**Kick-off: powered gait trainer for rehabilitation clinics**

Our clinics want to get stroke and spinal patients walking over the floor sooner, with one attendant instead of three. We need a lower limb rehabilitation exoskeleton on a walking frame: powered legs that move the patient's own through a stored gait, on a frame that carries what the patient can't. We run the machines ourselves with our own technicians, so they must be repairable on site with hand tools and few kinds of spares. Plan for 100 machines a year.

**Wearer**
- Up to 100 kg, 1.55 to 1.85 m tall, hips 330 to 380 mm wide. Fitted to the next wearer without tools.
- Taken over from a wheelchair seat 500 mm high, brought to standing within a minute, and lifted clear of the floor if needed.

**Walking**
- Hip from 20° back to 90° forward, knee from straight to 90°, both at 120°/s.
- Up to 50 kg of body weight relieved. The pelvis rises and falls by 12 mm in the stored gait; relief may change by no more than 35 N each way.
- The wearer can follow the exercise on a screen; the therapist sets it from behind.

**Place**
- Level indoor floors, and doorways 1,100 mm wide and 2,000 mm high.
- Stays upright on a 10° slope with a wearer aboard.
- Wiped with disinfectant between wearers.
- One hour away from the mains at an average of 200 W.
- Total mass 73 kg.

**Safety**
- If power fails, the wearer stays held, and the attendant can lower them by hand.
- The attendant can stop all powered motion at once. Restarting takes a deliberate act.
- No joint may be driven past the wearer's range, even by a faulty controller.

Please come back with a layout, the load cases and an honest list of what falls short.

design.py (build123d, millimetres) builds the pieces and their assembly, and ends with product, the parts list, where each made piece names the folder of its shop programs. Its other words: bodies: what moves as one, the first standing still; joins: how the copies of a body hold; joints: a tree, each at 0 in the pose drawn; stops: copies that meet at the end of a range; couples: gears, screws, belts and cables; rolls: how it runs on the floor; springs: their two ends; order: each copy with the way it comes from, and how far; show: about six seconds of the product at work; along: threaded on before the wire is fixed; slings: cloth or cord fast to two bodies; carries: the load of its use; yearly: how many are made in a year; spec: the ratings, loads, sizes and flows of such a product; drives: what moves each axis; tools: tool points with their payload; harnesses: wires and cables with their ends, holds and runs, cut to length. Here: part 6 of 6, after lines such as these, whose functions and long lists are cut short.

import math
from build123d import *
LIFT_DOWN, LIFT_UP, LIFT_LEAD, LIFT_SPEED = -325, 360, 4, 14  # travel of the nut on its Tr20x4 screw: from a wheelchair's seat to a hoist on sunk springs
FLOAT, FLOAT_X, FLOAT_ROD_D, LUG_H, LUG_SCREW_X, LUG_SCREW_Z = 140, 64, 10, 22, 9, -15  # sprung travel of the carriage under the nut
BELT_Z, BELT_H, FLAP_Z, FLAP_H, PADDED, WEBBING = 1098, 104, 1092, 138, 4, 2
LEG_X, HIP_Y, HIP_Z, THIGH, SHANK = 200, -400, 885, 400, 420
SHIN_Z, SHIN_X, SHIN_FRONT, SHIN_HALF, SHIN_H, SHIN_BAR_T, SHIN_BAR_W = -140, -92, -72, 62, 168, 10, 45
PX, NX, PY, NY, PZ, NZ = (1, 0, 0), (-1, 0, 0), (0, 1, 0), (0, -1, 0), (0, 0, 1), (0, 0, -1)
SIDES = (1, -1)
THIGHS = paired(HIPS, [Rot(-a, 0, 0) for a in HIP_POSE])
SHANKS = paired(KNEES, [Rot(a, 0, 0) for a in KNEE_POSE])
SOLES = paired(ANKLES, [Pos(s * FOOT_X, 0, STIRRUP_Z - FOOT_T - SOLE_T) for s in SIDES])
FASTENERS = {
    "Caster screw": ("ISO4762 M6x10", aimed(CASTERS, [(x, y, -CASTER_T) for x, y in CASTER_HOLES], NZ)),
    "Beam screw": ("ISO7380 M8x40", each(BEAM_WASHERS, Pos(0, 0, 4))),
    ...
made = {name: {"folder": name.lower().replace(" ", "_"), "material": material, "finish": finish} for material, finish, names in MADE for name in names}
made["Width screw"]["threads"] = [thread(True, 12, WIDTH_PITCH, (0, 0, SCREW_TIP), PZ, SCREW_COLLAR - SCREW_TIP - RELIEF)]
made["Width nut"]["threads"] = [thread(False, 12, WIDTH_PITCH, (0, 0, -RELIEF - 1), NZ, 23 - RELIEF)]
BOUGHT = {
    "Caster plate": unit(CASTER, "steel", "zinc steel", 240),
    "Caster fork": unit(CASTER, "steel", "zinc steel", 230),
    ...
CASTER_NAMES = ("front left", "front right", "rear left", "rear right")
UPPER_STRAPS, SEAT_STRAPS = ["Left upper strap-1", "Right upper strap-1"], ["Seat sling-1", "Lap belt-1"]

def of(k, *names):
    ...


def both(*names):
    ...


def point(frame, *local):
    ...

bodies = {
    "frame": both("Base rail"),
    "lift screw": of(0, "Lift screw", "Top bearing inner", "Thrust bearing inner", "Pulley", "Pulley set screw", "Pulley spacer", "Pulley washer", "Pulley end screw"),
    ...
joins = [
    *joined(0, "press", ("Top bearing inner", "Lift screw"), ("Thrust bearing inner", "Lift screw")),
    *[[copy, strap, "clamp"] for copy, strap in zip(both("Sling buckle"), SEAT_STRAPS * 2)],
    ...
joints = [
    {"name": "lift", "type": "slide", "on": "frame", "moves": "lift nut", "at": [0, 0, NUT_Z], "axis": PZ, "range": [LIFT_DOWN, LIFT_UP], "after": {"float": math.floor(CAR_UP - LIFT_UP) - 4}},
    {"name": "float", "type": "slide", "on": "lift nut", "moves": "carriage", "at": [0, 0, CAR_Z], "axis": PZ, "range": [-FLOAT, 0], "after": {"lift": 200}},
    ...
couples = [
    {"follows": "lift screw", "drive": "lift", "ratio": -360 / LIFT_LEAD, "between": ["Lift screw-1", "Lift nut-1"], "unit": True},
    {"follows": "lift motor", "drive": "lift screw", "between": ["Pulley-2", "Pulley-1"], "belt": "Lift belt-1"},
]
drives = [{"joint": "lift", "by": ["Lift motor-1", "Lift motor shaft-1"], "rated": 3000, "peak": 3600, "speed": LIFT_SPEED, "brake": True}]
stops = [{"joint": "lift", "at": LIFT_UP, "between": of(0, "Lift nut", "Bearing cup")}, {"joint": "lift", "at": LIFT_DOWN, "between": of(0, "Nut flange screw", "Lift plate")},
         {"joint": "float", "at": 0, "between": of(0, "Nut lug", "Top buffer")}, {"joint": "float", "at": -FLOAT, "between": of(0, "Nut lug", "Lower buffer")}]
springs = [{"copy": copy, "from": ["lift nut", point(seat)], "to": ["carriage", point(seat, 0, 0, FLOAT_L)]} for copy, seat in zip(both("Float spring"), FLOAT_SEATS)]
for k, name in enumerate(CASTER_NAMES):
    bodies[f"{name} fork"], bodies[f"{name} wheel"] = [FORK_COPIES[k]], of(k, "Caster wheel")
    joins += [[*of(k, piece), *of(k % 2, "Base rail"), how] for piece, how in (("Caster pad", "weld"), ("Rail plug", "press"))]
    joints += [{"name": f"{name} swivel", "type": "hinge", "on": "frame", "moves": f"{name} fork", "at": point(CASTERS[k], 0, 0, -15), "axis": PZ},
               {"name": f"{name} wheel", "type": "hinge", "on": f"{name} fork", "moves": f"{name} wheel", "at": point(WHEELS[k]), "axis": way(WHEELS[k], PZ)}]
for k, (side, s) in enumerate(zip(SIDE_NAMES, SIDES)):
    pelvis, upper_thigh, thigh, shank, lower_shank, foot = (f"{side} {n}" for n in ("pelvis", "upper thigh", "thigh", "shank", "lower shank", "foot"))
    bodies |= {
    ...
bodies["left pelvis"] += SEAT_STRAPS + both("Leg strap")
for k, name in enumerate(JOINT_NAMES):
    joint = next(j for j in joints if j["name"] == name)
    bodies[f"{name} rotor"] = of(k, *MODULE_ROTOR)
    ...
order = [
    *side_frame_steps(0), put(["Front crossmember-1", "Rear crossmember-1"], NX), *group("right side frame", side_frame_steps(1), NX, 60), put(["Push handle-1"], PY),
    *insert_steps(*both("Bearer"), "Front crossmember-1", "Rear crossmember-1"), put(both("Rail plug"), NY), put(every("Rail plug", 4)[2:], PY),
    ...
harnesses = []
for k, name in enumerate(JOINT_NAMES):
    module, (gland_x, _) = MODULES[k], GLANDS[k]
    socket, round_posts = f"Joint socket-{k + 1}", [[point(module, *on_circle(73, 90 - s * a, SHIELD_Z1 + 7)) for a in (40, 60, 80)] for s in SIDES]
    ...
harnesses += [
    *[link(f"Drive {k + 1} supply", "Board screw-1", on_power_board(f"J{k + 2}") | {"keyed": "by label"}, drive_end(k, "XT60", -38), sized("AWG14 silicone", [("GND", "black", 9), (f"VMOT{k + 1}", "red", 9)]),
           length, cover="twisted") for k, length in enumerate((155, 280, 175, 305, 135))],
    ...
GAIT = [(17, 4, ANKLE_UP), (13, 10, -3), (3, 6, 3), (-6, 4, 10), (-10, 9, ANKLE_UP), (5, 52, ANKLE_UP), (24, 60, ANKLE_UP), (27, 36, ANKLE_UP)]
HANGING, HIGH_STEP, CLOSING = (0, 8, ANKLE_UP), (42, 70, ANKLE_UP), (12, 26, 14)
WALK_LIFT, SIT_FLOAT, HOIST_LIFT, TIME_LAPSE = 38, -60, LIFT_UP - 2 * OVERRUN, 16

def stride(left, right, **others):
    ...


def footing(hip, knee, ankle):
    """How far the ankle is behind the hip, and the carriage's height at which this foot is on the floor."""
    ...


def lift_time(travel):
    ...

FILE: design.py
show = [{"move": stride(HANGING, HIGH_STEP, lift=HOIST_LIFT, float=-FLOAT), "seconds": lift_time(HOIST_LIFT)}, {"move": stride(HIGH_STEP, HANGING), "seconds": 1}]
rolled = 0
for i in range(2, len(GAIT) + 3):
    rolled += footing(*GAIT[(i - 1) % 4 + 1])[0] - footing(*GAIT[(i - 1) % 4])[0]
    legs = GAIT[i % 8], GAIT[(i + 4) % 8]
    move = stride(*legs, lift=WALK_LIFT, float=round(max(footing(*leg)[1] for leg in legs) + 4 - WALK_LIFT), roll=round(rolled))
    show.append({"move": move, "seconds": 0.4, "steady": True} if i > 2 else {"move": move, "seconds": lift_time(HOIST_LIFT - WALK_LIFT)})
show.append({"move": stride(GAIT[2], CLOSING), "seconds": 0.3, "steady": True})
for hip in range(3, 84, 16):
    leg = (hip, hip + 3, 3)
    behind, height = footing(*leg)
    show.append({"move": stride(leg, leg, lift=round(height + 5 - SIT_FLOAT), float=SIT_FLOAT, roll=round(rolled + behind)), "seconds": lift_time(LIFT_DOWN / 5), "steady": True})

product = {
    "name": "Lower limb rehabilitation exoskeleton on a walking frame",
    "yearly": 100,
    "pieces": made | {name: {"bought": size} for name, (size, _) in FASTENERS.items()} | BOUGHT,
    "bodies": bodies, "joins": joins, "joints": joints, "couples": couples, "stops": stops, "springs": springs, "drives": drives,
    "slings": [[copy, "left pelvis", "right pelvis"] for copy in SEAT_STRAPS],
    "rolls": {"along": NY, "wheels": [[f"{name} wheel", *of(k, "Caster wheel")] for k, name in enumerate(CASTER_NAMES)]},
    # A wearer of 100 kg: the trunk in the vest, and 10, 4.7 and 1.4 kg in each thigh cuff, shin cuff and foot plate
    "tools": [{"on": "Back plate-1", "at": [0, HIP_Y + 40, BELT_Z], "payload_kg": 67.8}]
    + [{"on": f"{name}-{k + 1}", "at": point(frames[k], *at), "payload_kg": kg} for k in range(2)
       for name, frames, at, kg in (("Thigh cuff", THIGHS, (-SIDES[k] * 100, 0, -175), 10), ("Shin shell", SHANKS, (SIDES[k] * SHIN_X, 0, -170), 4.7), ("Foot plate", SOLES, (0, -60, 40), 1.4))],
    # The wearer leans in the vest, sits in the sling or stands on the foot plates
    "carries": [{"on": ["Back plate-1"], "newtons": 1000}, {"on": ["Seat sling-1"], "newtons": 1000}, {"on": both("Foot plate"), "newtons": 1000}],
    "harnesses": harnesses,
    "order": order,
    "show": show,
    "spec": {"grams": 73000, "volts": 25.6, "watts": 200, "run_hours": 1},
}
